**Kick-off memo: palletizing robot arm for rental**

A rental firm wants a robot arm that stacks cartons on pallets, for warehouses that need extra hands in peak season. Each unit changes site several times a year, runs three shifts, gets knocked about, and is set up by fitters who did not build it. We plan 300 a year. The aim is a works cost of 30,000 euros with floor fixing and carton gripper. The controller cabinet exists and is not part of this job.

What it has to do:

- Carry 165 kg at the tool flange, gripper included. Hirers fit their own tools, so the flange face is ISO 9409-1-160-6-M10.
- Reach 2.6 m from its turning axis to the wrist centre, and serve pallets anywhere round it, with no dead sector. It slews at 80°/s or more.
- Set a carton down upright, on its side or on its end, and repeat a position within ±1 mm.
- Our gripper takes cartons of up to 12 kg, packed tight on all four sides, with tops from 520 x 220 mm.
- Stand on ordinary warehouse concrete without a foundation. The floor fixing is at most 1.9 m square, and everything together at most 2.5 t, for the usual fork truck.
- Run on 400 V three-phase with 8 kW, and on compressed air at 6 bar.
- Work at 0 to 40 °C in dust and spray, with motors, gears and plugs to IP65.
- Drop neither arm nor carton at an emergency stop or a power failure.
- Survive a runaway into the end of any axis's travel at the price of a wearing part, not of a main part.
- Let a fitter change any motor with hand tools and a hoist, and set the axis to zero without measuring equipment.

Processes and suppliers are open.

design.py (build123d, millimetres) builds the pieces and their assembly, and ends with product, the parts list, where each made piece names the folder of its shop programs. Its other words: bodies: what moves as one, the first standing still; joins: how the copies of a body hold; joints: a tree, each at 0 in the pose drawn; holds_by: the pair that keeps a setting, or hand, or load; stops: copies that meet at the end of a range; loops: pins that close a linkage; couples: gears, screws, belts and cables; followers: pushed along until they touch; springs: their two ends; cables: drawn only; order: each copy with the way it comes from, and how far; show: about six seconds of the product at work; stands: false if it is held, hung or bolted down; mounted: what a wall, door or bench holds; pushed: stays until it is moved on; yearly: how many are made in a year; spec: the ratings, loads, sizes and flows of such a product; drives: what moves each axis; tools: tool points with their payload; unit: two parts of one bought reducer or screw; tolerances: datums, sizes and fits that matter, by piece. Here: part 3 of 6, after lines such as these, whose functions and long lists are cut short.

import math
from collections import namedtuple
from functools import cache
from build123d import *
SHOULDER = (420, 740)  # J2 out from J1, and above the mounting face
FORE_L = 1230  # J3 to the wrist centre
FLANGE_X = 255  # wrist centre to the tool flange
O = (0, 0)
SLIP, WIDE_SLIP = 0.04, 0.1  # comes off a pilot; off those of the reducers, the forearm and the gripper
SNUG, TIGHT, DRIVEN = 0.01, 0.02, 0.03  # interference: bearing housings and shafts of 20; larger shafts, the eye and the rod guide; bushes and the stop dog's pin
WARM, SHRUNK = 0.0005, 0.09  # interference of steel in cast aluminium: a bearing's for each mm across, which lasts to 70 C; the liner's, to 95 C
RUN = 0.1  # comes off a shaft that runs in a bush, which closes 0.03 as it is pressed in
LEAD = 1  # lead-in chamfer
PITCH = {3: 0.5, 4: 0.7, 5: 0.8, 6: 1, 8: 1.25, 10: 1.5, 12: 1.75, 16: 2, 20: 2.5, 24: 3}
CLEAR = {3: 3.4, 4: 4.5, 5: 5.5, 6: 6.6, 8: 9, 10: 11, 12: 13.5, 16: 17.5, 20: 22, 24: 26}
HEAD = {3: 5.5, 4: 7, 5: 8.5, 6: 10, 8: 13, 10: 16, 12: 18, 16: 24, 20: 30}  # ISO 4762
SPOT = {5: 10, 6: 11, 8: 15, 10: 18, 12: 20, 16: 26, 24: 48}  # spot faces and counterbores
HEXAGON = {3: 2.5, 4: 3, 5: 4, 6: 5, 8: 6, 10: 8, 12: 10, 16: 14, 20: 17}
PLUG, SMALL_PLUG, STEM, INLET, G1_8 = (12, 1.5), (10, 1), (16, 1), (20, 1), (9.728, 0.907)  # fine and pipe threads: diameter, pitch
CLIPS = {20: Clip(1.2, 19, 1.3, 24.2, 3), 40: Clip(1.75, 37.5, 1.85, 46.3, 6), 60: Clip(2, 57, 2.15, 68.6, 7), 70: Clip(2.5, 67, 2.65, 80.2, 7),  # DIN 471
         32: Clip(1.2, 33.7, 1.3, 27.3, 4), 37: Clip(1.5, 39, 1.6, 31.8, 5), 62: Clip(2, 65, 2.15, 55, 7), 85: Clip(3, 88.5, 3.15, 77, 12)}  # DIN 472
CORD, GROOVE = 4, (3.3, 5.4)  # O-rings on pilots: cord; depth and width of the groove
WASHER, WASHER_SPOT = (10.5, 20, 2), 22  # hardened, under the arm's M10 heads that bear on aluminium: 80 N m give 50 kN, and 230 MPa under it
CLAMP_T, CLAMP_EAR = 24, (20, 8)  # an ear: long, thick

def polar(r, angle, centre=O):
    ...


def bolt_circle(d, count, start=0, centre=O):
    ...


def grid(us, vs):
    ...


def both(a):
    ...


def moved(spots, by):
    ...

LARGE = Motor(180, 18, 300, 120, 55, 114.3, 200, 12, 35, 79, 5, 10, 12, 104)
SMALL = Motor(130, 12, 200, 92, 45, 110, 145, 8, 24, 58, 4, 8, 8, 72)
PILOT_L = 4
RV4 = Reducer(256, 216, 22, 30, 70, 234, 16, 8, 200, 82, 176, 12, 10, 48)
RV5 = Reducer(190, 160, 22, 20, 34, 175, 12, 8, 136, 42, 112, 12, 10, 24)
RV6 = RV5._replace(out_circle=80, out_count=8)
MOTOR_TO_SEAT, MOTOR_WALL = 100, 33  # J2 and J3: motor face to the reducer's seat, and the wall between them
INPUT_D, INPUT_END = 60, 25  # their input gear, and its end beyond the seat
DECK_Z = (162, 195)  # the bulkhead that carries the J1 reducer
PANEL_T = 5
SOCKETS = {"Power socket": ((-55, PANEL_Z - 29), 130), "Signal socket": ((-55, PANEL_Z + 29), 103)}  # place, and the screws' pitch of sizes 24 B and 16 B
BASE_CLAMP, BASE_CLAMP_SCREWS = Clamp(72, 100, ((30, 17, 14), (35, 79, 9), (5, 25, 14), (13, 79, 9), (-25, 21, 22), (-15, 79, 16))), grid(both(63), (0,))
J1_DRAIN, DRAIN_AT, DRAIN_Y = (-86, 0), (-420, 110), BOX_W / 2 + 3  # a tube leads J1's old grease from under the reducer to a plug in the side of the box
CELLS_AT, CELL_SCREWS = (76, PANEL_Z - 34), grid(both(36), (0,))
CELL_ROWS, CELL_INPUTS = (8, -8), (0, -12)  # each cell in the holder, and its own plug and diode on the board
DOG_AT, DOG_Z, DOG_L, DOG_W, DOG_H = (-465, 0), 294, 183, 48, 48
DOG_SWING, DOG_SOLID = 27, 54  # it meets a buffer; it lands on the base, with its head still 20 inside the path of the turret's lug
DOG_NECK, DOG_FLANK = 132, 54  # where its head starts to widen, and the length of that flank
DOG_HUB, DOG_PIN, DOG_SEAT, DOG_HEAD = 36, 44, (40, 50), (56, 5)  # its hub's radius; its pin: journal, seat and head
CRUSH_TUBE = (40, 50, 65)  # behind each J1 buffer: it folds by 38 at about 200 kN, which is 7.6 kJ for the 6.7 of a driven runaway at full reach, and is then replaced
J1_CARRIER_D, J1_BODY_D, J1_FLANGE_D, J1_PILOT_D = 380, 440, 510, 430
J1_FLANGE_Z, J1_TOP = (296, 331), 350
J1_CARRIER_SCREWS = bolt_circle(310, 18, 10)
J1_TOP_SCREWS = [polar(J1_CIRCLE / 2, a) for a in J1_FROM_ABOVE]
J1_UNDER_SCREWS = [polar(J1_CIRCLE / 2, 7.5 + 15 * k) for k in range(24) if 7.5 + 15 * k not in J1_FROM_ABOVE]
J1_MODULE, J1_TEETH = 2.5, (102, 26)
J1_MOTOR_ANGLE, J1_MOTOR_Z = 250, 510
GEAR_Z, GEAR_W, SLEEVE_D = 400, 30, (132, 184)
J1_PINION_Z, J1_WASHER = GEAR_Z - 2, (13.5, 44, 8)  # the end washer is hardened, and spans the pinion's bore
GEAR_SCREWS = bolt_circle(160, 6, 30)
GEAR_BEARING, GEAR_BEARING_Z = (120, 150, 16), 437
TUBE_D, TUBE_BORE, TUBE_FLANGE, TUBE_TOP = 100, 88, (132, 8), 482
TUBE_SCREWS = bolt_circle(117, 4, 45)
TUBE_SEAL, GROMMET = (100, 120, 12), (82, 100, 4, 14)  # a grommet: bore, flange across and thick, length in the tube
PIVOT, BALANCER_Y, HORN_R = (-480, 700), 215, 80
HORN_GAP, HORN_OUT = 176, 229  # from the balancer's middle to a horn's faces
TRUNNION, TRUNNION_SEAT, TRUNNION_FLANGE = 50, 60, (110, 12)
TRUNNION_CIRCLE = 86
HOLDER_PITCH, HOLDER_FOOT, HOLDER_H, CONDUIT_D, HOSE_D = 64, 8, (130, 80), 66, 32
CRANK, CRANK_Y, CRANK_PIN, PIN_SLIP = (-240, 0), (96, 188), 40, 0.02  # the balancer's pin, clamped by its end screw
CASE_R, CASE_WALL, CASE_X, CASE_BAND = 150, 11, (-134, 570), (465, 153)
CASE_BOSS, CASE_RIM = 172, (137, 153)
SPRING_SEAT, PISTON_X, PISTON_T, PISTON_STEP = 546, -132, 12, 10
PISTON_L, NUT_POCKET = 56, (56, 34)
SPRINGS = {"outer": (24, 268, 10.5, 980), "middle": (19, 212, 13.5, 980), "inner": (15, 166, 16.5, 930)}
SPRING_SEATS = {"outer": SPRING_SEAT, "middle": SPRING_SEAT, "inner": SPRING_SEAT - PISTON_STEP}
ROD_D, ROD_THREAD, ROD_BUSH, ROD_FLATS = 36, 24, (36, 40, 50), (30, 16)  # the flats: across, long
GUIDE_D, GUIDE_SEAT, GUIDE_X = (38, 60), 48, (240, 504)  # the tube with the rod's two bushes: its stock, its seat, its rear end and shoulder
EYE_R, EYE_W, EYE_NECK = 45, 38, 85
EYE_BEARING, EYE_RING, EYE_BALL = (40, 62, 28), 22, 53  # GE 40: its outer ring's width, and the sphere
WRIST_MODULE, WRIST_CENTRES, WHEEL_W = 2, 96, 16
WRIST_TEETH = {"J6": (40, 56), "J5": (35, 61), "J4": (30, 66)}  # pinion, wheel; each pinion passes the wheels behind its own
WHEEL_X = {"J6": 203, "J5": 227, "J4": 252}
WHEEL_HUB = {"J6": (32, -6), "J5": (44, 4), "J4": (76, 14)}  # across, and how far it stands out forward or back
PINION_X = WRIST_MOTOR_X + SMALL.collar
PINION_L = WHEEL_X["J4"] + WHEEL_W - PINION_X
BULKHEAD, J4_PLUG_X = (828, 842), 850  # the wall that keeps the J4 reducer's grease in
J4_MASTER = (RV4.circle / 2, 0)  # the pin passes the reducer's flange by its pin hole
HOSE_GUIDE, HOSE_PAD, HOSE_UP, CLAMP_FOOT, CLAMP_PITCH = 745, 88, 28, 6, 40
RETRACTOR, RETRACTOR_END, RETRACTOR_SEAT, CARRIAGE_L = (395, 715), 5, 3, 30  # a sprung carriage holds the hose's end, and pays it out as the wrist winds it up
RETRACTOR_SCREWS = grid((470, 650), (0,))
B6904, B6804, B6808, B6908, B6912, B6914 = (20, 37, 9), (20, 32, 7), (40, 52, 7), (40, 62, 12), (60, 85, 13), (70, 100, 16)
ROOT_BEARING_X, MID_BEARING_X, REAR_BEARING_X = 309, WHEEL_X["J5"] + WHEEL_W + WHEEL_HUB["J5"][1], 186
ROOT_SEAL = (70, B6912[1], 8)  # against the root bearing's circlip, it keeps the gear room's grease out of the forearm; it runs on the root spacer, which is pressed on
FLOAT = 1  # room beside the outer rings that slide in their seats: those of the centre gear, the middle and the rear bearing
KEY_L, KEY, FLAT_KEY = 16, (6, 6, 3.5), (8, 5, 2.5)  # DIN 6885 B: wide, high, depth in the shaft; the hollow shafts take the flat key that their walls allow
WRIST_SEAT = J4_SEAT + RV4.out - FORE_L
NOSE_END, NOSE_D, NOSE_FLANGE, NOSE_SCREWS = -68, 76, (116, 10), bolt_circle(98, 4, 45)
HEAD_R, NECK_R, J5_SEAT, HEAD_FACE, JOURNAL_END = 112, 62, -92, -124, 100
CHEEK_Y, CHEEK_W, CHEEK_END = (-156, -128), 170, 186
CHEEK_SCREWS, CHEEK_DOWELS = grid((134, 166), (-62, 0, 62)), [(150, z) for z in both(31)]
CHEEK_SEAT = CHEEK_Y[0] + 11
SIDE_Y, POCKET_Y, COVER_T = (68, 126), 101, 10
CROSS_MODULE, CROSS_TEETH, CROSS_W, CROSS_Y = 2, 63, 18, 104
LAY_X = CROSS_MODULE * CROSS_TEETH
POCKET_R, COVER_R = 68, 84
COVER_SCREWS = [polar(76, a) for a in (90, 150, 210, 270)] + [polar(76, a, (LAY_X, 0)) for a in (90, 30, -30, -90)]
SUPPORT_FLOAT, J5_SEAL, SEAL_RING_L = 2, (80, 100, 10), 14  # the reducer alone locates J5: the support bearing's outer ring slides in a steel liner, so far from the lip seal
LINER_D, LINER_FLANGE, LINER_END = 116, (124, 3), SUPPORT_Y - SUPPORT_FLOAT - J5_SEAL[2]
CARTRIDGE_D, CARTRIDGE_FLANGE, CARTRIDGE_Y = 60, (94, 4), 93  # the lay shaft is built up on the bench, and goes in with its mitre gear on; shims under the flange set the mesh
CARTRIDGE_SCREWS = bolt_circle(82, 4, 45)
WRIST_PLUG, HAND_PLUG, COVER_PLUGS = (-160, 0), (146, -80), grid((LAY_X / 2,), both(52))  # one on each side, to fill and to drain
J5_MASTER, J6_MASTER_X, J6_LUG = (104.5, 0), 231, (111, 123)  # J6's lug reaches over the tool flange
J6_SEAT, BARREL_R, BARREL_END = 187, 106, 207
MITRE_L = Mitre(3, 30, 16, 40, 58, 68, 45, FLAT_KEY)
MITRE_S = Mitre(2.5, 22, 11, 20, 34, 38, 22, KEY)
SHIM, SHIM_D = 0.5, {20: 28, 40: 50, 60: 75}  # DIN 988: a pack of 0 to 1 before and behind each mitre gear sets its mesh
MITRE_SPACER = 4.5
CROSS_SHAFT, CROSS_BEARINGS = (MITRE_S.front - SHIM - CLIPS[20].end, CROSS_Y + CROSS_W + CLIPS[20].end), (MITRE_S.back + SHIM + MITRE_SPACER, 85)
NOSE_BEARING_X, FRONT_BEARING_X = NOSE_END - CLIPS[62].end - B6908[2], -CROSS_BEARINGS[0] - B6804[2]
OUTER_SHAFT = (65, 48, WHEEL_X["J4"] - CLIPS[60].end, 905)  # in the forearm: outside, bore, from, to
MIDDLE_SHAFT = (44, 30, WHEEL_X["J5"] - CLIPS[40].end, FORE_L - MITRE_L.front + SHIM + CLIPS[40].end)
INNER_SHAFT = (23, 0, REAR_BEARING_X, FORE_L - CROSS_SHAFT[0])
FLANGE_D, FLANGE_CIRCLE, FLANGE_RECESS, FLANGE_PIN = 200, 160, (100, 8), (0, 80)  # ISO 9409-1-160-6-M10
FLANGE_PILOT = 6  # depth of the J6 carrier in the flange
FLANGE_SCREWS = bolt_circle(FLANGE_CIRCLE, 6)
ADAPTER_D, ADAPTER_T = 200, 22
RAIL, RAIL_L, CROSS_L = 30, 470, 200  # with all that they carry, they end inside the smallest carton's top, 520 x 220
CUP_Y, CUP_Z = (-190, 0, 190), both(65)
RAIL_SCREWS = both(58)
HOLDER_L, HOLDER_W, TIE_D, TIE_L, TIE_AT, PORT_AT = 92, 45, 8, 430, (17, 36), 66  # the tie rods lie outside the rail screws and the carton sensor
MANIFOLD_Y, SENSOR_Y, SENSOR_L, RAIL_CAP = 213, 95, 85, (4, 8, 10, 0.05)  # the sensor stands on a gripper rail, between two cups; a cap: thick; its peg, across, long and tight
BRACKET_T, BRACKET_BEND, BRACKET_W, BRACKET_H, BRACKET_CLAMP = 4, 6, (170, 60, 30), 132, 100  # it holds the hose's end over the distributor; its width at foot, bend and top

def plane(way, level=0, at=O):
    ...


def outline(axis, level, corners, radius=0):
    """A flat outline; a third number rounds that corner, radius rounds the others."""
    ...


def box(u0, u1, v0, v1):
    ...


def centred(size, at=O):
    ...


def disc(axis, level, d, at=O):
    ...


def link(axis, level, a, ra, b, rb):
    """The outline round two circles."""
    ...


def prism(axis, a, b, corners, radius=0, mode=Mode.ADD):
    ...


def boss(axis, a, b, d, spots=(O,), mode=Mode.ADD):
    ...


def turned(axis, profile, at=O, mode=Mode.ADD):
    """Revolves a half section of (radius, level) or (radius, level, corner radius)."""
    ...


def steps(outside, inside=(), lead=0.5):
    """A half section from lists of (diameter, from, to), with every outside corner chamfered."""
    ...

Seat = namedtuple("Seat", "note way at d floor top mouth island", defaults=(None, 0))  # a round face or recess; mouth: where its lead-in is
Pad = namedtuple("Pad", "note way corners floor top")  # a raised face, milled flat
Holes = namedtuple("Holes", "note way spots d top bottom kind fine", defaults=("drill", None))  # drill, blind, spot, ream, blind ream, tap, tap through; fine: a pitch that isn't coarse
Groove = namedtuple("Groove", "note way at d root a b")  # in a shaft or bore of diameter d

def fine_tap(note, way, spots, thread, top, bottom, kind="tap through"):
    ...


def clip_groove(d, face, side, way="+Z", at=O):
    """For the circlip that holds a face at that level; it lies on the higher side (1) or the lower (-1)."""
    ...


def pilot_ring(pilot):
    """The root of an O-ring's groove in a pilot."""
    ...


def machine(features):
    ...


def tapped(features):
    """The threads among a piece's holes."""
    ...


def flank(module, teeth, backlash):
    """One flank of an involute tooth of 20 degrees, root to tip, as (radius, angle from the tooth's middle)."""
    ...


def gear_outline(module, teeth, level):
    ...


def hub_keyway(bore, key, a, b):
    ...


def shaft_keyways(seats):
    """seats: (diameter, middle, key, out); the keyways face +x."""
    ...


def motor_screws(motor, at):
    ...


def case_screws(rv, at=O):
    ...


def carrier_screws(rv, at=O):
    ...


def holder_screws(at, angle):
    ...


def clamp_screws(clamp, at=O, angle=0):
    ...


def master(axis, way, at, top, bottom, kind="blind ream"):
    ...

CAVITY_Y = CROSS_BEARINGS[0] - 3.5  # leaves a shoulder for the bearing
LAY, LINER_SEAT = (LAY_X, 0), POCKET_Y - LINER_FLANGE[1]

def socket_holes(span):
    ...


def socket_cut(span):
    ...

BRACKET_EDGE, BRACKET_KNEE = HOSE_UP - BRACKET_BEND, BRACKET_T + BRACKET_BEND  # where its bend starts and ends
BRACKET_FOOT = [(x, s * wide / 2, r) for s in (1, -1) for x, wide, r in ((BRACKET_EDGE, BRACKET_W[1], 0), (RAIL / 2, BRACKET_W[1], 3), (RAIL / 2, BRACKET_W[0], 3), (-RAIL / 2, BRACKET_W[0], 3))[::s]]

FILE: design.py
BRACKET_LEG = [(s * wide / 2, z, r) for s in both(1) for wide, z, r in ((BRACKET_W[1], BRACKET_KNEE, 0), (BRACKET_W[1], 34, 10), (BRACKET_W[2], BRACKET_H, 10))[::-s]]
BRACKET_SCREWS = bolt_circle(CLAMP_PITCH, 2, 90, (0, BRACKET_CLAMP))


def make_hose_bracket():
    with BuildPart() as bracket:
        prism("Z", 0, BRACKET_T, BRACKET_FOOT)
        revolve(outline("X", BRACKET_EDGE, box(*both(BRACKET_W[1] / 2), 0, BRACKET_T)), Axis((BRACKET_EDGE, 0, BRACKET_KNEE), (0, -1, 0)), 90)
        prism("X", HOSE_UP, HOSE_UP + BRACKET_T, BRACKET_LEG)
        boss("Z", 0, BRACKET_T, CLEAR[8], grid((0,), CUP_Z), Mode.SUBTRACT)
        boss("X", HOSE_UP, HOSE_UP + BRACKET_T, CLEAR[6], BRACKET_SCREWS, Mode.SUBTRACT)
    return bracket.part


# ================================================================ turned pieces: half sections about z
GEAR_TIP = J1_MODULE * (J1_TEETH[0] + 2)
GEAR_HUB = GEAR_BEARING_Z - GEAR_Z
J1_PINION_L = J1_MOTOR_Z - LARGE.collar - J1_PINION_Z
NOSE_L = NOSE_END - WRIST_SEAT
PISTON_LEVELS = [PISTON_T + k * PISTON_STEP for k in range(len(SPRINGS) + 1)]
ROD_X = (PISTON_X + 1, PISTON_X + NUT_POCKET[1], PISTON_X + PISTON_L, SHOULDER[0] + CRANK[0] - PIVOT[0] - EYE_NECK)
ROD_STUD = 30
FLANGE_T = FLANGE_X - (J6_SEAT + RV5.out) + FLANGE_PILOT
FLANGE_SEAT = FLANGE_T - FLANGE_RECESS[1] - RV6.out_screw  # the screw heads end level with the floor of the recess
PINION_AT = {j: x - PINION_X for j, x in WHEEL_X.items()}
WHEEL_BORE = {"J4": (60, FLAT_KEY), "J5": (40, FLAT_KEY), "J6": (20, KEY)}
PINION_TIP, WHEEL_TIP = ({j: WRIST_MODULE * (teeth[k] + 2) for j, teeth in WRIST_TEETH.items()} for k in (0, 1))
WHEEL_ENDS = {j: (min(out, 0), WHEEL_W + max(out, 0)) for j, (d, out) in WHEEL_HUB.items()}
OUTER_L, MIDDLE_L, INNER_L = (s[3] - s[2] for s in (OUTER_SHAFT, MIDDLE_SHAFT, INNER_SHAFT))
OUTER_SEATS = (ROOT_BEARING_X + B6912[2] - OUTER_SHAFT[2], BULKHEAD[0] - 4 - OUTER_SHAFT[2])
MIDDLE_SEATS = (MID_BEARING_X + B6808[2] - MIDDLE_SHAFT[2], FORE_L + NOSE_BEARING_X - MIDDLE_SHAFT[2])
INNER_SEATS = (WHEEL_X["J6"] + WHEEL_W - INNER_SHAFT[2], FORE_L + FRONT_BEARING_X - INNER_SHAFT[2])
OUTER_BORE, MIDDLE_BORE = MID_BEARING_X + B6808[2] + FLOAT - OUTER_SHAFT[2], FORE_L + FRONT_BEARING_X - MIDDLE_SHAFT[2]  # the floors of their bearing seats
ROOT_SPACER_L = ROOT_BEARING_X - WHEEL_X["J4"] - WHEEL_ENDS["J4"][1]
SPACERS = {"nose spacer": (40, 45, CLIPS[62].end - SHIM), "mitre spacer": (20, 25, MITRE_SPACER),
           "cross spacer": (20, 25, CROSS_Y - CROSS_BEARINGS[1] - B6904[2]), "eye spacer": (CRANK_PIN, 46, BALANCER_Y - EYE_BEARING[2] / 2 - CRANK_Y[1])}  # shaft, outside, length
CARTRIDGE_LEVELS = (CAVITY_Y, CARTRIDGE_Y + SHIM, CARTRIDGE_Y + SHIM + CARTRIDGE_FLANGE[1], JOURNAL_END)
TRUNNION_L = HORN_OUT - CASE_BOSS - 0.5
PIN_HEAD = BALANCER_Y + EYE_BEARING[2] / 2 - CRANK_Y[0] - 2
SECTIONS = {
    "cable tube": steps([(TUBE_FLANGE[0], -TUBE_FLANGE[1], 0), (TUBE_D - SLIP, 0, TUBE_TOP - DECK_Z[1])], [(TUBE_BORE, -TUBE_FLANGE[1], TUBE_TOP - DECK_Z[1])], 1.5),
    "centre gear": steps([(GEAR_TIP, 0, GEAR_W), (128, GEAR_W, GEAR_HUB), (GEAR_BEARING[0] + TIGHT, GEAR_HUB, GEAR_HUB + GEAR_BEARING[2])], [(SLEEVE_D[0], 0, 6), (104, 6, GEAR_HUB + GEAR_BEARING[2])]),
    "J1 pinion": steps([(J1_MODULE * (J1_TEETH[1] + 2), 0, GEAR_W + 4), (54, GEAR_W + 4, J1_PINION_L)], [(LARGE.shaft, 0, J1_PINION_L)]),
    "trunnion": steps([(TRUNNION_FLANGE[0], -TRUNNION_FLANGE[1], 0), (TRUNNION_SEAT - SLIP, 0, TRUNNION_L), (TRUNNION - RUN, TRUNNION_L, TRUNNION_L + 28)], lead=1),
    "piston": steps([(268, 0, PISTON_T), *((outside - 2 * wire - 2, a, b) for (wire, outside, *_), a, b in zip(SPRINGS.values(), PISTON_LEVELS, PISTON_LEVELS[1:])), (76, PISTON_LEVELS[-1], PISTON_L)],
                    [(NUT_POCKET[0], 0, NUT_POCKET[1]), (ROD_THREAD + 0.5, NUT_POCKET[1], PISTON_L)], 1),
    "rod": steps([(ROD_THREAD, ROD_X[0], ROD_X[2]), (ROD_D - RUN, ROD_X[2], ROD_X[3]), (ROD_THREAD, ROD_X[3], ROD_X[3] + ROD_STUD)], lead=1.5),
    "rod guide": steps([(GUIDE_D[1], *GUIDE_X), (GUIDE_SEAT + TIGHT, GUIDE_X[1], CASE_X[1])],
                       [(ROD_BUSH[1], GUIDE_X[0], GUIDE_X[0] + ROD_BUSH[2]), (GUIDE_D[0], GUIDE_X[0] + ROD_BUSH[2], GUIDE_X[1]), (ROD_BUSH[1], GUIDE_X[1], CASE_X[1])]),
    "balancer pin": steps([(CRANK_PIN - PIN_SLIP, 0, PIN_HEAD), (46, PIN_HEAD, PIN_HEAD + 8)], lead=1),
    "dog pin": steps([(DOG_SEAT[0] + DRIVEN, -DOG_SEAT[1], 0), (DOG_PIN - RUN, 0, DOG_H + 0.5), (DOG_HEAD[0], DOG_H + 0.5, DOG_H + DOG_HEAD[1])]),
    "crush tube": steps([(CRUSH_TUBE[1], 0, CRUSH_TUBE[2])], [(CRUSH_TUBE[0], 0, CRUSH_TUBE[2])], 0),
    **{name: steps([(outside, 0, long)], [(shaft + 0.2, 0, long)], 0.3) for name, (shaft, outside, long) in SPACERS.items()},
    "root spacer": steps([(ROOT_SEAL[0], 0, ROOT_SPACER_L)], [(B6912[0], 0, ROOT_SPACER_L)], LEAD),
    "outer shaft": steps([(60 + TIGHT, 0, OUTER_SEATS[0]), (OUTER_SHAFT[0], *OUTER_SEATS), (60 - SLIP, OUTER_SEATS[1], OUTER_L)], [(B6808[1], 0, OUTER_BORE), (OUTER_SHAFT[1], OUTER_BORE, OUTER_L)], 0.3),
    "middle shaft": steps([(40 + TIGHT, 0, MIDDLE_SEATS[0]), (MIDDLE_SHAFT[0], *MIDDLE_SEATS), (40 + TIGHT, MIDDLE_SEATS[1], MIDDLE_L)], [(MIDDLE_SHAFT[1], 0, MIDDLE_BORE), (B6804[1], MIDDLE_BORE, MIDDLE_L)], 0.3),
    "inner shaft": steps([(20 + SNUG, 0, INNER_SEATS[0]), (INNER_SHAFT[0], *INNER_SEATS), (20 + SNUG, INNER_SEATS[1], INNER_L)]),
    "cross shaft": steps([(20 + SNUG, CROSS_SHAFT[0], CROSS_BEARINGS[0] + B6904[2]), (24, CROSS_BEARINGS[0] + B6904[2], CROSS_BEARINGS[1]), (20 + SNUG, CROSS_BEARINGS[1], CROSS_SHAFT[1])]),
    "cross gear": steps([(CROSS_MODULE * (CROSS_TEETH + 2), 0, CROSS_W)], [(20, 0, CROSS_W)]),
    "lay cartridge": steps(list(zip((CARTRIDGE_D - SLIP, CARTRIDGE_FLANGE[0], 50), CARTRIDGE_LEVELS, CARTRIDGE_LEVELS[1:])), [(32, CAVITY_Y, CROSS_BEARINGS[0]), (B6904[1] - SNUG, CROSS_BEARINGS[0], JOURNAL_END)]),
    "bearing liner": steps([(LINER_D + SHRUNK, LINER_END, LINER_SEAT), (LINER_FLANGE[0], LINER_SEAT, POCKET_Y)], [(B6914[1], LINER_END, POCKET_Y)], 1),
    "seal ring": steps([(J5_SEAL[0], 0, SEAL_RING_L)], [(B6914[0], 0, SEAL_RING_L)], 1),
    "nose sleeve": steps([(70 - SLIP, -5, 0), (NOSE_FLANGE[0], 0, NOSE_FLANGE[1]), (NOSE_D, NOSE_FLANGE[1], NOSE_L)], [(56, -5, NOSE_BEARING_X - WRIST_SEAT), (B6908[1] - SNUG, NOSE_BEARING_X - WRIST_SEAT, NOSE_L)]),
    "tool flange": steps([(FLANGE_D, 0, FLANGE_T)], [(RV5.carrier, 0, FLANGE_PILOT), (24, FLANGE_PILOT, FLANGE_SEAT), (98, FLANGE_SEAT, FLANGE_T - FLANGE_RECESS[1]),
                                                     (FLANGE_RECESS[0], FLANGE_T - FLANGE_RECESS[1], FLANGE_T)], 1),
    "gripper adapter": steps([(FLANGE_RECESS[0] - WIDE_SLIP, -5, 0), (ADAPTER_D, 0, ADAPTER_T)], [(70, -5, ADAPTER_T)], 1),
    **{f"{j} wheel": steps(sorted([(WHEEL_TIP[j], 0, WHEEL_W), (d, *((WHEEL_W, WHEEL_W + out) if out > 0 else (out, 0)))], key=lambda step: step[1]), [(WHEEL_BORE[j][0], *WHEEL_ENDS[j])]) for j, (d, out) in WHEEL_HUB.items()},
    **{f"{j} pinion": steps([(40, 0, z), (PINION_TIP[j], z, z + WHEEL_W), (40, z + WHEEL_W, PINION_L)][:2 if j == "J4" else 3], [(SMALL.shaft, 0, PINION_L)]) for j, z in PINION_AT.items()}}
TUBE_RING_Z = 30
GROOVES = {
    "cable tube": [Groove("O-ring groove", "+Z", O, TUBE_D, pilot_ring(TUBE_D), *(TUBE_RING_Z + w for w in both(GROOVE[1] / 2)))],
    "outer shaft": [clip_groove(60, CLIPS[60].end, -1)],
    "middle shaft": [clip_groove(40, CLIPS[40].end, -1), clip_groove(40, MIDDLE_L - CLIPS[40].end, 1), clip_groove(B6804[1], MIDDLE_BORE + B6804[2], 1)],
    "inner shaft": [clip_groove(20, WHEEL_X["J6"] + WHEEL_ENDS["J6"][0] - INNER_SHAFT[2], -1), clip_groove(20, INNER_L - CLIPS[20].end, 1)],
    "cross shaft": [clip_groove(20, MITRE_S.front - SHIM, -1), clip_groove(20, CROSS_Y + CROSS_W, 1)],
    "lay cartridge": [clip_groove(B6904[1], CROSS_BEARINGS[1] + B6904[2], 1)],
    "nose sleeve": [clip_groove(B6908[1], NOSE_L - CLIPS[62].end, 1)]}
MOTOR_KEY = {LARGE: (10, 8, 5), SMALL: (8, 7, 4)}
Teeth = namedtuple("Teeth", "module count start end")

TEETH = {"centre gear": Teeth(J1_MODULE, J1_TEETH[0], 0, GEAR_W), "J1 pinion": Teeth(J1_MODULE, J1_TEETH[1], 0, GEAR_W + 4), "cross gear": Teeth(CROSS_MODULE, CROSS_TEETH, 0, CROSS_W),
         **{f"{j} wheel": Teeth(WRIST_MODULE, WRIST_TEETH[j][1], 0, WHEEL_W) for j in WHEEL_X}, **{f"{j} pinion": Teeth(WRIST_MODULE, WRIST_TEETH[j][0], z, z + WHEEL_W) for j, z in PINION_AT.items()}}
HUB_KEYS = {"J1 pinion": (LARGE.shaft, MOTOR_KEY[LARGE], 0, J1_PINION_L), "cross gear": (20, KEY, 0, CROSS_W),
            **{f"{j} wheel": (*WHEEL_BORE[j], *WHEEL_ENDS[j]) for j in WHEEL_X}, **{f"{j} pinion": (SMALL.shaft, MOTOR_KEY[SMALL], 0, PINION_L) for j in WHEEL_X}}
MITRE_KEY = MITRE_S.back - KEY_L / 2  # from the apex
SHAFT_KEYS = {"outer shaft": [(60, WHEEL_X["J4"] + 18 - OUTER_SHAFT[2], FLAT_KEY, 0), (60, OUTER_L - 20, FLAT_KEY, 0)],  # the first lies beyond the middle bearing's seat
              "middle shaft": [(40, CLIPS[40].end + KEY_L / 2, FLAT_KEY, -1), (40, FORE_L - MITRE_L.back + KEY_L / 2 - MIDDLE_SHAFT[2], FLAT_KEY, 0)],
              "inner shaft": [(20, WHEEL_X["J6"] + sum(WHEEL_ENDS["J6"]) / 2 - INNER_SHAFT[2], KEY, 0), (20, FORE_L - MITRE_KEY - INNER_SHAFT[2], KEY, 1)],
              "cross shaft": [(20, MITRE_KEY, KEY, -1), (20, CROSS_Y + CROSS_W / 2, KEY, 1)],
              "J5 input": [(40, MITRE_L.back - KEY_L / 2 + J5_SEAT, FLAT_KEY, 0)], "J6 input": [(20, MITRE_KEY + LAY_X - J6_SEAT, KEY, -1)]}
RAIL_SPOTS = grid(RAIL_SCREWS, CUP_Z)
DRILLED = {
    "cable tube": [Holes("flange screws", "-Z", TUBE_SCREWS, CLEAR[5], -TUBE_FLANGE[1], 0)],
    "centre gear": [Holes("counterbores", "+Z", GEAR_SCREWS, SPOT[8], GEAR_W, GEAR_W - 9, "spot"), Holes("screws", "+Z", GEAR_SCREWS, CLEAR[8], GEAR_W - 9, 0)],
    "trunnion": [Holes("flange screws", "-Z", bolt_circle(TRUNNION_CIRCLE, 4, 45), CLEAR[8], -TRUNNION_FLANGE[1], 0)],
    "balancer pin": [Holes("end screw", "-Z", [O], 12, 0, 26, "tap"), Holes("for a puller", "+Z", [O], 12, PIN_HEAD + 8, PIN_HEAD - 10, "tap")],
    "inner shaft": [Holes("for the screw that draws the rear bearing on", "-Z", [O], 6, 0, 9, "tap")],
    "nose sleeve": [Holes("flange screws", "-Z", NOSE_SCREWS, CLEAR[6], 0, NOSE_FLANGE[1])],
    "lay cartridge": [Holes("flange screws", "+Z", CARTRIDGE_SCREWS, CLEAR[5], CARTRIDGE_LEVELS[2], CARTRIDGE_LEVELS[1])],
    "cross gear": [Holes("a key reaches the cartridge's screws", "+Z", CARTRIDGE_SCREWS, 16, CROSS_W, 0)],
    "tool flange": [Holes("carrier screws", "+Z", carrier_screws(RV6), CLEAR[10], FLANGE_SEAT, FLANGE_PILOT),
                    Holes("tool screws", "+Z", FLANGE_SCREWS, 10, FLANGE_T, FLANGE_T - 20, "tap"), Holes("tool pin", "+Z", [FLANGE_PIN], 10, FLANGE_T, FLANGE_T - 14, "blind ream"),
                    master("J6", "+X", (0, J6_MASTER_X - FLANGE_X + FLANGE_T), FLANGE_D / 2, FLANGE_D / 2 - 10)],
    "gripper adapter": [Holes("counterbores", "+Z", FLANGE_SCREWS, SPOT[10], ADAPTER_T, ADAPTER_T - 11, "spot"), Holes("flange screws", "+Z", FLANGE_SCREWS, CLEAR[10], ADAPTER_T - 11, 0),
                        Holes("room for two heads", "+Z", grid((0,), CUP_Z), SPOT[8], ADAPTER_T, ADAPTER_T - 9, "spot"), Holes("rail screws", "+Z", RAIL_SPOTS, 8, ADAPTER_T, 0, "tap through"),
                        Holes("flange pin", "+Z", [FLANGE_PIN], 10, ADAPTER_T, 0, "ream")]}
ROD_CUTS = [Pad("spanner flat", way, box(*both(ROD_D / 2), ROD_X[3] - ROD_FLATS[1] - 3, ROD_X[3] - 3), s * ROD_FLATS[0] / 2, s * ROD_D / 2) for way, s in (("+X", 1), ("-X", -1))]
ROD_THREADS = [{"male": True, "d": ROD_THREAD, "pitch": PITCH[ROD_THREAD], "from": [0, 0, a], "to": [0, 0, b]} for a, b in ((ROD_X[0], ROD_X[1] + 6), (ROD_X[3] + ROD_STUD, ROD_X[3] + 5))]


def cut_teeth(t):
    gaps = Face(Wire.make_circle(t.module * (t.count + 4) / 2, plane("Z", t.start)), [gear_outline(t.module, t.count, t.start).outer_wire()])
    extrude(gaps, amount=t.end - t.start, dir=(0, 0, 1), mode=Mode.SUBTRACT, clean=False)


def keyed_gear(name):
    with BuildPart() as gear:
        turned("Z", SECTIONS[name])
        hub_keyway(*HUB_KEYS[name])
        machine(DRILLED.get(name, []))
        cut_teeth(TEETH[name])
    return gear.part


def keyed_shaft(name):
    with BuildPart() as shaft:
        turned("Z", SECTIONS[name])
        machine(GROOVES[name] + DRILLED.get(name, []))
        shaft_keyways(SHAFT_KEYS[name])
    return shaft.part


def spacer(name):
    with BuildPart() as ring:
        turned("Z", SECTIONS[name])
    return ring.part


def make_cable_tube():
    with BuildPart() as tube:
        turned("Z", SECTIONS["cable tube"])
        machine(GROOVES["cable tube"] + DRILLED["cable tube"])
    return tube.part


def make_centre_gear():
    with BuildPart() as gear:
        turned("Z", SECTIONS["centre gear"])
        machine(DRILLED["centre gear"])
        cut_teeth(TEETH["centre gear"])
    return gear.part


def make_j1_pinion():
    return keyed_gear("J1 pinion")


def make_trunnion():
    with BuildPart() as trunnion:
        turned("Z", SECTIONS["trunnion"])
        machine(DRILLED["trunnion"])
    return trunnion.part


def make_piston():
    with BuildPart() as piston:
        turned("Z", SECTIONS["piston"])
    return piston.part


def make_rod():
    with BuildPart() as rod:
        turned("Z", SECTIONS["rod"])
        machine(ROD_CUTS)
    return rod.part


def make_rod_guide():
    with BuildPart() as guide:
        turned("Z", SECTIONS["rod guide"])
    return guide.part


def make_dog_pin():
    with BuildPart() as pin:
        turned("Z", SECTIONS["dog pin"])
    return pin.part


def make_crush_tube():
    with BuildPart() as tube:
        turned("Z", SECTIONS["crush tube"])
    return tube.part


def make_balancer_pin():
    with BuildPart() as pin:
        turned("Z", SECTIONS["balancer pin"])
        machine(DRILLED["balancer pin"])
    return pin.part


def make_eye_spacer():
    return spacer("eye spacer")


def make_root_spacer():
    return spacer("root spacer")


def make_nose_spacer():
    return spacer("nose spacer")


def make_mitre_spacer():
    return spacer("mitre spacer")


def make_cross_spacer():
    return spacer("cross spacer")


def make_outer_shaft():
    return keyed_shaft("outer shaft")


def make_middle_shaft():
    return keyed_shaft("middle shaft")


def make_inner_shaft():
    return keyed_shaft("inner shaft")


def make_cross_shaft():
    return keyed_shaft("cross shaft")


def make_cross_gear():
    return keyed_gear("cross gear")


def make_lay_cartridge():
    with BuildPart() as cartridge:
        turned("Z", SECTIONS["lay cartridge"])
        machine(GROOVES["lay cartridge"] + DRILLED["lay cartridge"])
    return cartridge.part


def make_bearing_liner():
    with BuildPart() as liner:
        turned("Z", SECTIONS["bearing liner"])
    return liner.part


def make_seal_ring():
    with BuildPart() as ring:
        turned("Z", SECTIONS["seal ring"])
    return ring.part


def make_nose_sleeve():
    with BuildPart() as sleeve:
        turned("Z", SECTIONS["nose sleeve"])
        machine(GROOVES["nose sleeve"] + DRILLED["nose sleeve"])
    return sleeve.part


def make_tool_flange():
    with BuildPart() as flange:
        turned("Z", SECTIONS["tool flange"])
        machine(DRILLED["tool flange"])
    return flange.part


def make_gripper_adapter():
    with BuildPart() as adapter:
        turned("Z", SECTIONS["gripper adapter"])
        machine(DRILLED["gripper adapter"])
    return adapter.part


def make_j4_wheel():
    return keyed_gear("J4 wheel")


def make_j5_wheel():
    return keyed_gear("J5 wheel")


def make_j6_wheel():
    return keyed_gear("J6 wheel")


def make_j4_pinion():
    return keyed_gear("J4 pinion")


def make_j5_pinion():
    return keyed_gear("J5 pinion")


def make_j6_pinion():
    return keyed_gear("J6 pinion")


def spring_length(which):
    return SPRING_SEATS[which] - (PISTON_X + PISTON_T + STROKE) - PISTON_STEP * list(SPRINGS).index(which)


def coil(which):
    wire, outside = SPRINGS[which][:2]
    with BuildPart() as spring:
        turned("Z", box(outside / 2 - wire, outside / 2, 0, spring_length(which)))
    return spring.part


def make_outer_spring():
    return coil("outer")


def make_middle_spring():
    return coil("middle")


def make_inner_spring():
    return coil("inner")


# ================================================================ milled and sawn pieces
DOG_CUTS = [Seat("pivot", "+Z", O, DOG_PIN, 0, DOG_H, DOG_H)]


def make_stop_dog():
    """It swings aside, so that J1 turns a little more than once round."""
    with BuildPart() as dog:
        side = [(-DOG_HUB, DOG_HUB, DOG_HUB - 2), (20, DOG_HUB, 24), (48, DOG_W / 2, 20), (DOG_NECK, DOG_W / 2, 20),
                (*polar(DOG_FLANK, 90 - DOG_SOLID, (DOG_NECK, DOG_W / 2)), 5), (DOG_L, 20, 40)]
        prism("Z", 0, DOG_H, [*((x, -y, r) for x, y, r in side), *side[::-1]])
        machine(DOG_CUTS)
    return dog.part


EYE_CUTS = [Seat("shoulder", "+Z", O, 56, -EYE_W / 2, EYE_W / 2), Seat("bearing seat", "+Z", O, EYE_BEARING[1] - TIGHT, -EYE_RING / 2, EYE_W / 2, EYE_W / 2), clip_groove(EYE_BEARING[1], EYE_RING / 2, 1),
            Holes("room for the thread's end", "-X", [O], 25, -EYE_NECK, 6 - EYE_NECK, "spot"), Holes("rod thread", "-X", [O], ROD_THREAD, 6 - EYE_NECK, ROD_STUD + 6 - EYE_NECK, "tap")]


def make_rod_eye():
    with BuildPart() as eye:
        prism("Z", *both(EYE_W / 2), [(-EYE_NECK, -24, 3), (-50, -24, 20), (-26, -EYE_R, 30), (EYE_R, -EYE_R, 44), (EYE_R, EYE_R, 44), (-26, EYE_R, 30), (-50, 24, 20), (-EYE_NECK, 24, 3)])
        machine(EYE_CUTS)
    return eye.part


J5_OUT = J5_SEAT - RV5.out
CHEEK_CUTS = [Seat("J5 carrier seat", "+Y", O, RV5.carrier, J5_OUT, CHEEK_Y[1], CHEEK_Y[1]), Holes("dowels", "+Y", CHEEK_DOWELS, 10, CHEEK_Y[1], CHEEK_Y[0], "ream"), master("J5", "+Y", J5_MASTER, *CHEEK_Y[::-1], "ream"),
              Holes("carrier screws", "+Y", carrier_screws(RV5), CLEAR[10], J5_OUT, CHEEK_Y[0]), Holes("housing screws", "+Y", CHEEK_SCREWS, CLEAR[10], CHEEK_Y[1], CHEEK_Y[0]),
              Holes("counterbores", "-Y", carrier_screws(RV5) + CHEEK_SCREWS, WASHER_SPOT, CHEEK_Y[0], CHEEK_SEAT, "spot")]
CHEEK_EDGE, COVER_EDGE = 8, 4


def make_cheek():
    with BuildPart() as cheek:
        extrude(disc("Y", CHEEK_Y[0], 2 * HEAD_R), amount=CHEEK_Y[1] - CHEEK_Y[0], dir=(0, 1, 0))
        prism("Y", *CHEEK_Y, box(0, CHEEK_END, *both(CHEEK_W / 2)), 10)
        fillet([e for e in cheek.edges().filter_by(Axis.Y) if 50 < e.center().X < 100], 40)
        fillet(cheek.faces().sort_by(Axis.Y)[0].edges(), CHEEK_EDGE)
        machine(CHEEK_CUTS)
    return cheek.part


COVER_CUTS = [Holes("counterbores", "+Y", COVER_SCREWS, SPOT[6], COVER_T, COVER_T - 5, "spot"), Holes("screws", "+Y", COVER_SCREWS, CLEAR[6], COVER_T - 5, 0),
              fine_tap("grease plugs", "+Y", COVER_PLUGS, SMALL_PLUG, COVER_T, 0)]


def make_gear_cover():
    with BuildPart() as cover:
        extrude(link("Y", 0, O, COVER_R + 2, LAY, COVER_R + 2), amount=COVER_T, dir=(0, 1, 0))
        fillet(cover.faces().sort_by(Axis.Y)[-1].edges(), COVER_EDGE)
        machine(COVER_CUTS)
    return cover.part


MANIFOLD_SCREWS = grid((MANIFOLD_Y,), CUP_Z)
RAIL_HOLES = {"gripper rail": (RAIL_L, [*CUP_Y, *RAIL_SCREWS, *both(SENSOR_Y), *both(MANIFOLD_Y)]), "cross rail": (CROSS_L, [*CUP_Z])}


def rail_holes(length, places):
    return [Holes("screws", "+Z", grid(sorted(places), (0,)), CLEAR[8], RAIL / 2, -RAIL / 2),
            *(Holes("cap's peg", way, [O], RAIL_CAP[1], s * length / 2, s * (length / 2 - RAIL_CAP[2] - 2), "blind") for way, s in (("+X", 1), ("-X", -1)))]


def rail(length, places):
    """Square bar along x; solid, so that the screws have something to clamp."""
    with BuildPart() as bar:
        prism("X", *both(length / 2), centred((RAIL, RAIL)), 2)
        machine(rail_holes(length, places))
    return bar.part


def make_gripper_rail():
    return rail(*RAIL_HOLES["gripper rail"])


def make_cross_rail():
    return rail(*RAIL_HOLES["cross rail"])


HOLDER_CUTS = [Holes("rail screw", "-Z", [O], 8, 0, 18, "tap"), fine_tap("stem", "+Z", [O], STEM, HOLDER_L, HOLDER_L - 18, "tap"), Holes("air way", "+Z", [O], 6, HOLDER_L - 18, PORT_AT - 4, "blind"),
               Holes("tie rod", "+X", [TIE_AT], TIE_D + 0.2, RAIL / 2, -RAIL / 2), Holes("set screw", "+Y", [(0, TIE_AT[1])], 6, HOLDER_W - RAIL / 2, TIE_AT[0], "tap through"),
               fine_tap("fitting", "-Y", [(0, PORT_AT)], G1_8, -RAIL / 2, -6, "tap"), Holes("air port", "-Y", [(0, PORT_AT)], 5, -6, 0, "blind")]


def make_cup_holder():
    with BuildPart() as holder:
        prism("Z", 0, HOLDER_L, box(*both(RAIL / 2), -RAIL / 2, HOLDER_W - RAIL / 2))
        machine(HOLDER_CUTS)
    return holder.part


def make_tie_rod():
    with BuildPart() as rod:
        boss("Z", *both(TIE_L / 2), TIE_D)
    return rod.part


# ================================================================ bought parts
@cache
def cap_screw(d, length):
    """ISO 4762."""
    with BuildPart() as screw:
        turned("Z", [(0, -length), (d / 2 - 0.5, -length), (d / 2, 0.5 - length), (d / 2, 0), (HEAD[d] / 2, 0), (HEAD[d] / 2, 0.9 * d), (HEAD[d] / 2 - 0.1 * d, d), (0, d)])
        prism("Z", 0.45 * d, d, bolt_circle(HEXAGON[d] / math.cos(math.pi / 6), 6), mode=Mode.SUBTRACT)
    return screw.part


@cache
def hexagon(flats, high, bore=0, shank=(0, 0)):
    """A nut, or with a shank (diameter, length) a bolt or plug."""
    with BuildPart() as piece:
        prism("Z", 0, high, bolt_circle(flats / math.cos(math.pi / 6), 6))
        turned("Z", [(0, 0), (flats / 2, 0), (0.6 * flats, 0.06 * flats), (0.6 * flats, high - 0.06 * flats), (flats / 2, high), (0, high)], mode=Mode.INTERSECT)
        if bore:
            boss("Z", 0, high, bore, mode=Mode.SUBTRACT)
        if shank[0]:
            boss("Z", -shank[1], 0, shank[0])
    return piece.part


@cache
def round_part(outside, inside=(), lead=0):
    with BuildPart() as piece:
        turned("Z", steps(outside, inside, lead))
    return piece.part


def lock_nut(flats, high, bore):
    """ISO 7040."""
    with BuildPart() as nut:
        add(hexagon(flats, high, bore))
        turned("Z", [(bore / 2, high), (0.47 * flats, high), (0.4 * flats, high + 0.3 * bore), (bore / 2, high + 0.3 * bore)])
    return nut.part


@cache
def circlip(d):
    """Without its eyes."""
    clip = CLIPS[d]
    with BuildPart() as ring:
        turned("Z", box(*sorted((clip.root / 2, clip.rim / 2)), 0, clip.thick))
        prism("Z", 0, clip.thick, [O, polar(d, 172), polar(d, 188)], mode=Mode.SUBTRACT)
    return ring.part


def bush(bore, outside, length):
    return sleeve(bore, outside + DRIVEN, length, 0.5)


def sleeve(bore, outside, length, lead=0):
    return round_part(((outside, 0, length),), ((bore, 0, length),), lead)


def standoff(d, flats, long, deep):
    """Its stud ends flush with the connector plate."""
    with BuildPart() as post:
        add(hexagon(flats, long, 0, (d, PANEL_T)))
        boss("Z", long - deep, long, d, mode=Mode.SUBTRACT)
    return post.part


def dowel(d, length):
    return round_part(((d, 0, length),), (), d / 10)


def across_bearing(size, share):
    return round(size[0] + share * (size[1] - size[0]), 1)


def inner_ring(size):
    land, track, wide = across_bearing(size, 0.32), across_bearing(size, 0.2), size[2]
    return round_part(((land, 0, 0.3 * wide), (track, 0.3 * wide, 0.7 * wide), (land, 0.7 * wide, wide)), ((size[0], 0, wide),), 0.3)


def outer_ring(size):
    """With the balls and seals, which stand back from its faces, as one ring."""
    (land, seals, balls), wide = (across_bearing(size, share) + 0.1 for share in (0.68, 0.32, 0.2)), size[2]
    levels = (0, 0.4, 0.3 * wide + 0.05, 0.7 * wide - 0.05, wide - 0.4, wide)
    return round_part(((size[1], 0, wide),), tuple(zip((land, seals, balls, seals, land), levels, levels[1:])), 0.3)


def eye_ring(which):
    """The rings of the spherical bearing, from the inner ring's face."""
    bore, outside, wide = EYE_BEARING
    with BuildPart() as ring:
        add(sleeve(bore, outside, wide) if which == "inner" else Pos(0, 0, (wide - EYE_RING) / 2) * sleeve(bore, outside, EYE_RING, 0.5))
        with Locations((0, 0, wide / 2)):
            Sphere(EYE_BALL / 2 + 0.03 * (which == "outer"), mode=Mode.INTERSECT if which == "inner" else Mode.SUBTRACT)
    return ring.part


def end_cap(d, long):
    """Rubber-coated, with its closed end at z = 0."""
    return round_part(((d + 0.2, 0, long),), ((d - 5, 2, long),), 0.5)


def shim(d):
    return sleeve(d + 0.1, SHIM_D[d], SHIM)


@cache
def lip_seal(d, outside, width):
    r, big = d / 2, outside / 2
    with BuildPart() as seal:
        turned("Z", [(r + 1, 0), (big, 0), (big, width), (big - 2.5, width), (big - 2.5, 2.5), (r + 3.5, 2.5), (r + 3.5, width - 1), (r + 0.8, width - 1), (r - 0.3, width - 3), (r + 1, 3)])
    return seal.part


@cache
def o_ring(bore, cord):
    with BuildPart() as ring:
        Torus((bore + cord) / 2, cord / 2)
    return ring.part


@cache
def parallel_key(key):
    with BuildPart() as piece:
        prism("X", 0, key[1], centred((key[0], KEY_L)))
    return piece.part


def motor_plugs(m):
    """The ends of the power and the encoder plug; both face +x."""
    return (m.side / 2 + 58, 0, 34 - m.body), (m.cap_d / 2 + 48, 0, -m.body - m.cap / 2)


@cache
def motor_case(m):
    """Flange face at z = 0, shaft toward +z; brake and encoder at the back."""
    half, rebate = m.side / 2, m.circle / 2 * math.sqrt(0.5) - HEAD[m.screw] / 2 - 2
    with BuildPart() as motor:
        prism("Z", -m.flange, 0, centred((m.side, m.side)), 10)
        prism("Z", -m.body, -m.flange, centred((m.side - 2, m.side - 2)), 4)
        for u, v in grid(both(1), both(1)):
            prism("Z", -m.body, -m.flange, box(u * rebate, u * (half + 20), v * rebate, v * (half + 20)), 9, Mode.SUBTRACT)
        for z in (-0.2 * m.body, -0.72 * m.body):  # seams of the end shields
            extrude(Face(outline("Z", z, centred((m.side + 9,) * 2)).outer_wire(), [outline("Z", z, centred((m.side - 5,) * 2)).outer_wire()]), amount=2, dir=(0, 0, 1), mode=Mode.SUBTRACT)
        turned("Z", [(0, -m.body - m.cap), (m.cap_d / 2 - 3, -m.body - m.cap, 9), (m.cap_d / 2, -m.body - 8), (m.cap_d / 2 + 5, -m.body - 8), (m.cap_d / 2 + 5, -m.body), (0, -m.body)])
        turned("Z", steps([(m.pilot - SLIP, -1, PILOT_L)]))
        for (x, _, z), d in zip(motor_plugs(m), (34, 24)):
            boss("X", x - 70, x - 22, d - 4, [(0, z)])
            turned("X", steps([(d, x - 40, x - 14), (d - 8, x - 14, x)], lead=2), (0, z))
        prism("X", half - 4, half + 9, centred((46, 46), (0, motor_plugs(m)[0][2])), 4)
        boss("Z", -m.flange, 0, CLEAR[m.screw], motor_screws(m, O), Mode.SUBTRACT)
        turned("Z", steps([(m.shaft + 5.1, -0.9 * m.body, -0.7 * m.body - 1), (m.rotor_d + 2, -0.7 * m.body - 1, -0.15 * m.body + 1), (m.shaft + 5.1, -0.15 * m.body + 1, 10)], lead=0), mode=Mode.SUBTRACT)
    return motor.part


@cache
def motor_shaft(m):
    """Rotor, shaft and key."""
    key = MOTOR_KEY[m]
    with BuildPart() as shaft:
        turned("Z", steps([(m.shaft + 5, 1 - 0.9 * m.body, -0.7 * m.body), (m.rotor_d, -0.7 * m.body, -0.15 * m.body), (m.shaft + 5, -0.15 * m.body, m.collar), (m.shaft - TIGHT, m.collar, m.shaft_l)],
                          [(m.end_screw, m.shaft_l - 3 * m.end_screw, m.shaft_l)]))
        extrude(link("X", m.shaft / 2 - key[2], (0, m.collar + key[0]), key[0] / 2 - 0.01, (0, m.shaft_l - key[0]), key[0] / 2 - 0.01), amount=key[1], dir=(1, 0, 0))
    return shaft.part


def end_thread(m):
    return tapped([Holes("", "+Z", [O], m.end_screw, m.shaft_l, m.shaft_l - 3 * m.end_screw, "tap")])


def grooved(pilot, z):
    return [(pilot / 2 - WIDE_SLIP / 2, z - GROOVE[1] / 2), (pilot_ring(pilot) / 2, z - GROOVE[1] / 2), (pilot_ring(pilot) / 2, z + GROOVE[1] / 2), (pilot / 2 - WIDE_SLIP / 2, z + GROOVE[1] / 2)]


RING_AT_SEAT = 11  # from a reducer's seat to its O-ring


@cache
def reducer_case(rv):
    """Pin ring with the outer races of the main bearings."""
    r, pilot = rv.carrier / 2, rv.pilot / 2 - WIDE_SLIP / 2
    with BuildPart() as case:
        turned("Z", [(r + 0.1, -rv.back), (pilot - 1, -rv.back), (pilot, 1 - rv.back), *grooved(rv.pilot, -RING_AT_SEAT), (pilot, 0), (rv.d / 2, 0), (rv.d / 2, rv.flange - 1), (rv.d / 2 - 1, rv.flange),
                     (pilot - 1, rv.flange), (pilot - 1, rv.front), (r + 0.1, rv.front), (r + 0.1, rv.flange + 0.1), (r + 3.1, rv.flange + 0.1), (r + 3.1, -0.1), (r + 0.1, -0.1)])
        boss("Z", 0, rv.flange, CLEAR[rv.screw], case_screws(rv) + [J4_MASTER] * (rv == RV4), Mode.SUBTRACT)
    return case.part


def carrier_holes(rv):
    return [Holes("", "+Z", carrier_screws(rv), rv.out_screw, rv.out, rv.out - 2.2 * rv.out_screw, "tap")] + ([Holes("", "+Z", NOSE_SCREWS, 6, rv.out, rv.out - 14, "tap")] if rv == RV4 else [])


J4_INPUT, J4_COLLAR = (80, -20, 30), (90, 10, 30)  # the hollow input, and the collar that keeps it in the carrier: outside, from, to


@cache
def reducer_carrier(rv):
    bore = {RV4: [(J4_INPUT[0] + 0.1, 2 - rv.back, J4_COLLAR[1] - 0.1), (J4_COLLAR[0] + 0.1, J4_COLLAR[1] - 0.1, J4_COLLAR[2] + 0.1), (rv.bore, J4_COLLAR[2] + 0.1, rv.out - 6), (70, rv.out - 6, rv.out)],
            **dict.fromkeys((RV5, RV6), [(rv.bore + 0.1, 2 - rv.back, rv.out)])}
    with BuildPart() as carrier:
        turned("Z", steps([(rv.carrier - WIDE_SLIP, 2 - rv.back, 0), (rv.carrier + 6, 0, rv.flange), (rv.carrier - WIDE_SLIP, rv.flange, rv.out)], bore.get(rv, [(rv.bore, 2 - rv.back, rv.out)])))
        machine(carrier_holes(rv))
    return carrier.part


INPUT_START = LARGE.collar - MOTOR_TO_SEAT


@cache
def input_gear():
    """The J2 and J3 reducers' input gear; its teeth are inside the unit."""
    end = LARGE.shaft_l - MOTOR_TO_SEAT + 2
    with BuildPart() as gear:
        turned("Z", steps([(INPUT_D, INPUT_START, -5), (40, -5, INPUT_END)], [(LARGE.shaft, INPUT_START, end), (CLEAR[12], end, INPUT_END)]))
        hub_keyway(LARGE.shaft, MOTOR_KEY[LARGE], INPUT_START, end)
    return gear.part


def j4_input():
    with BuildPart() as gear:
        turned("Z", steps([(*J4_INPUT[:2], J4_COLLAR[1]), J4_COLLAR], [(60, *J4_INPUT[1:])]))
        hub_keyway(60, FLAT_KEY, *J4_INPUT[1:])
    return gear.part


STUBS = {"J5": (MITRE_L, -J5_SEAT), "J6": (MITRE_S, J6_SEAT - LAY_X)}  # the mitre gear, and from its apex to the reducer's seat


def stub_groove(mitre, seat):
    return clip_groove(mitre.bore, mitre.front - SHIM - seat, -1)


def stub_input(j):
    """The keyed input shaft of the J5 or J6 reducer."""
    mitre, seat = STUBS[j]
    front, back = mitre.front - seat, mitre.back - seat
    with BuildPart() as shaft:
        turned("Z", steps([(mitre.bore + TIGHT, front - SHIM - CLIPS[mitre.bore].end, back + SHIM), (mitre.bore + 6, back + SHIM, 1.9 - RV5.back), (RV5.bore, 1.9 - RV5.back, 18)]))
        machine([stub_groove(mitre, seat)])
        shaft_keyways(SHAFT_KEYS[f"{j} input"])
    return shaft.part


J1_CASE_HOLES = [Holes("", "+Z", J1_TOP_SCREWS, 16, J1_FLANGE_Z[1], J1_FLANGE_Z[0], "tap through"), Holes("", "-Z", J1_UNDER_SCREWS, CLEAR[16], *J1_FLANGE_Z), Holes("", "-Z", J1_UNDER_SCREWS, SPOT[16], J1_FLANGE_Z[0], J1_FLANGE_Z[0] + 17)]
J1_CARRIER_HOLES = [Holes("", "-Z", J1_CARRIER_SCREWS, 16, DECK_Z[1], DECK_Z[1] + 34, "tap"), Holes("", "-Z", TUBE_SCREWS, 5, DECK_Z[1], DECK_Z[1] + 12, "tap"),
                    fine_tap("", "-Z", [J1_DRAIN], PLUG, DECK_Z[1], DECK_Z[1] + 15, "tap"), Holes("", "-Z", [J1_DRAIN], 8, DECK_Z[1], 270)]
J1_INPUT_HOLES = [Holes("", "+Z", GEAR_SCREWS, 8, GEAR_Z, GEAR_Z - 18, "tap")]


def j1_case():
    r, pilot, (a, b) = J1_CARRIER_D / 2, J1_PILOT_D / 2 - WIDE_SLIP / 2, J1_FLANGE_Z
    with BuildPart() as case:
        turned("Z", [(r + 0.1, 212), (J1_BODY_D / 2, 212), (J1_BODY_D / 2, a), (J1_FLANGE_D / 2, a), (J1_FLANGE_D / 2, b), (pilot, b), *grooved(J1_PILOT_D, b + RING_AT_SEAT - 1), (pilot, J1_TOP - 1), (pilot - 1, J1_TOP),
                     (r + 0.1, J1_TOP), (r + 0.1, 320.1), (r + 8.1, 320.1), (r + 8.1, 239.9), (r + 0.1, 239.9)])
        machine(J1_CASE_HOLES)
    return case.part


def j1_carrier():
    with BuildPart() as carrier:
        turned("Z", steps([(J1_CARRIER_D - WIDE_SLIP, DECK_Z[1], 240), (J1_CARRIER_D + 16, 240, 320), (J1_CARRIER_D - WIDE_SLIP, 320, J1_TOP - 4)], [(TUBE_D, DECK_Z[1], 270), (SLEEVE_D[1] + 0.1, 270, J1_TOP - 4)]))
        machine(J1_CARRIER_HOLES)
    return carrier.part


def j1_input():
    with BuildPart() as gear:
        turned("Z", steps([(SLEEVE_D[1], 270.1, GEAR_Z), (SLEEVE_D[0] - SLIP, GEAR_Z, GEAR_Z + 5)], [(112, 270.1, GEAR_Z + 5)]))
        machine(J1_INPUT_HOLES)
    return gear.part


@cache
def mitre_gear(g):
    """Apex at the origin, hub toward -z; a tooth and the keyway on +x."""
    r, s = g.module * g.teeth / 2, math.sqrt(0.5)
    cone, virtual = r / s, g.teeth / s
    toe = 1 - g.face / cone
    cut = lambda h, f: ((r + h * s) * f, (h * s - r) * f)  # h above the pitch cone, at the share f of its length
    side = [(x - cone, math.pi / virtual - a, x) for x, a in flank(g.module, virtual, 0.08 * g.module)]
    side.append((side[-1][0] + 0.6, side[-1][1] + 0.5 / cone, side[-1][2] + 0.6))
    gap = [(h, way * a * x / (r + h * s)) for way in both(1) for h, a, x in side[::way]]
    with BuildPart() as gear:
        turned("Z", [(g.bore / 2, -g.back), (g.hub / 2, -g.back), (g.hub / 2, cut(-2.6 * g.module, 1)[1]), cut(-2.6 * g.module, 1), cut(g.module, 1), cut(g.module, toe), cut(-1.5 * g.module, toe),
                     (cut(-1.5 * g.module, toe)[0], -max(g.front, 0.1 - cut(-1.5 * g.module, toe)[1])), (g.bore / 2, -max(g.front, 0.1 - cut(-1.5 * g.module, toe)[1]))])
        ends = [[Vector(cut(h, f)[0] * math.cos(a), cut(h, f)[0] * math.sin(a), cut(h, f)[1]) for h, a in gap] for f in (1.06, toe - 0.06)]
        slot = Solid.make_loft([Wire([Edge.make_spline(e[:len(side)]), Edge.make_line(*e[len(side) - 1:len(side) + 1]), Edge.make_spline(e[len(side):]), Edge.make_line(e[-1], e[0])]) for e in ends], True)
        add([slot.rotate(Axis.Z, (k + 0.5) * 360 / g.teeth) for k in range(g.teeth)], mode=Mode.SUBTRACT, clean=False)
        hub_keyway(g.bore, g.key, -g.back, 0)
    return gear.part


def buffer(size):
    """Polyurethane on a steel foot with a stud."""
    return round_part(((size[2], -1.25 * size[2], 0), (size[0], 0, size[1])), (), 1.5)


def nut_buffer(size):
    """The same with a thread in its foot."""
    return round_part(((size[0], 0, size[1]),), ((size[2], 0, 1.25 * size[2]),), 1.5)


def stud(d, length, fine=None):
    return [{"male": True, "d": d, "pitch": fine or PITCH[d], "from": [0, 0, 0], "to": [0, 0, -length]}]


@cache
def conduit_holder(high):
    """Foot on z = 0; the conduit runs along x. The rib that grips its corrugations is left out."""
    with BuildPart() as holder:
        extrude(link("Z", 0, (-HOLDER_PITCH / 2, 0), 12, (HOLDER_PITCH / 2, 0), 12), amount=HOLDER_FOOT, dir=(0, 0, 1))
        boss("Z", 0, high - CONDUIT_D / 2, 24)
        turned("X", steps([(CONDUIT_D + 20, -16, 16)], lead=3), (0, high))
        prism("X", -12, 12, centred((18, 20), (0, high + CONDUIT_D / 2 + 12)), 3)
        boss("X", -20, 20, CONDUIT_D, [(0, high)], Mode.SUBTRACT)
        boss("Z", 0, HOLDER_FOOT, CLEAR[8], holder_screws(O, 0), Mode.SUBTRACT)
    return holder.part


def grommet():
    """It keeps the twisting harness off the tube's edge."""
    bore, flange, thick, long = GROMMET
    return round_part(((TUBE_BORE + 0.6, -long, 0), (flange, 0, thick)), ((bore, -long, thick),), 1.2)


def hose_clamp(play=1):
    """The hose slides in it; one without play grips the corrugations."""
    with BuildPart() as clamp:
        prism("Z", 0, CLAMP_FOOT, centred((56, 20)), 6)
        prism("X", -10, 10, box(-10, 10, 0, HOSE_UP))
        boss("X", -10, 10, HOSE_D + 12, [(0, HOSE_UP)])
        boss("X", -10, 10, HOSE_D + play, [(0, HOSE_UP)], Mode.SUBTRACT)
        boss("Z", 0, CLAMP_FOOT, CLEAR[6], bolt_circle(CLAMP_PITCH, 2), Mode.SUBTRACT)
    return clamp.part


def tee(play=0):
    """The section of the retractor's rail."""
    side = [(7 + play, 0), (7 + play, 4 - play), (12 + play, 4 - play), (12 + play, 8.5 + play)]
    return side + [(-u, v) for u, v in reversed(side)]


def retractor_rail():
    with BuildPart() as track:
        prism("X", *RETRACTOR, tee())
        for x in (RETRACTOR[0], RETRACTOR[1] - RETRACTOR_END):
            prism("X", x, x + RETRACTOR_END, box(*both(16), 0, 11), 1)
        boss("Z", 0, RETRACTOR_SEAT, CLEAR[5], RETRACTOR_SCREWS, Mode.SUBTRACT)
        boss("Z", RETRACTOR_SEAT, 11, SPOT[5], RETRACTOR_SCREWS, Mode.SUBTRACT)
    return track.part

def retractor_carriage():
    """With the drum of its tape spring; the tape is left off."""
    with BuildPart() as carriage:
        prism("X", 0, CARRIAGE_L, box(*both(18), 1, HOSE_UP), 2)
        boss("X", 0, CARRIAGE_L, HOSE_D + 12, [(0, HOSE_UP)])
        boss("Y", -34, -17, 26, [(CARRIAGE_L / 2, 15)])
        boss("X", 0, CARRIAGE_L, HOSE_D, [(0, HOSE_UP)], Mode.SUBTRACT)
        prism("X", 0, CARRIAGE_L, tee(0.1), mode=Mode.SUBTRACT)
    return carriage.part


def clamp_frame(clamp):
    """The base's cable clamp, whose screws run beside the cables."""
    with BuildPart() as frame:
        prism("Y", *both(CLAMP_T / 2), box(*both(clamp.half), 0, clamp.high), 12)
        for u, z, d in clamp.holes:
            boss("Y", *both(CLAMP_T / 2), d, [(u, z)], Mode.SUBTRACT)
        boss("Y", *both(CLAMP_T / 2), CLEAR[6], moved(BASE_CLAMP_SCREWS, (0, clamp.high / 2)), Mode.SUBTRACT)
    return frame.part


def cable_clamp(clamp):
    """A split frame with a rubber insert for each cable; foot on z = 0, the cables run along y."""
    with BuildPart() as frame:
        prism("Z", 0, CLAMP_EAR[1], centred((2 * (clamp.half + CLAMP_EAR[0]), CLAMP_T)), 4)
        prism("Y", *both(CLAMP_T / 2), [(-clamp.half, 0), (clamp.half, 0), (clamp.half, clamp.high, 5), (-clamp.half, clamp.high, 5)])
        for u, z, d in clamp.holes:
            boss("Y", *both(CLAMP_T / 2), d, [(u, z)], Mode.SUBTRACT)
        boss("Z", 0, CLAMP_EAR[1], CLEAR[8], clamp_screws(clamp), Mode.SUBTRACT)
    return frame.part


def socket(name):
    """Bulkhead housing with its insert and locking levers; flange on z = 0."""
    span = SOCKETS[name][1]
    with BuildPart() as housing:
        prism("Z", 0, 4, centred((span + 10, 43)), 5)
        prism("Z", -18, 29, centred([size - 1 for size in socket_cut(span)]), 3)
        prism("Z", 4, 29, centred((span - 10, 41)), 4)
        for u in both(span / 2 - 23):
            prism("Z", 12, 29, centred((10, 53), (u, 0)), 2)
            for v in both(24):
                prism("Z", 29, 40, centred((10, 5), (u, v)), 2)
        prism("Z", 12, 29, centred((span - 20, 33)), 2, Mode.SUBTRACT)
        boss("Z", 0, 4, CLEAR[4], socket_holes(span), Mode.SUBTRACT)
    return housing.part


def cell_pack():
    with BuildPart() as pack:
        prism("Z", 0, 3, centred((84, 36)), 4)
        prism("Z", 0, 12, centred((58, 34)), 2)
        boss("X", -25, 25, 14.5, grid(CELL_ROWS, (12,)))
        boss("Z", 0, 3, CLEAR[4], CELL_SCREWS, Mode.SUBTRACT)
    return pack.part
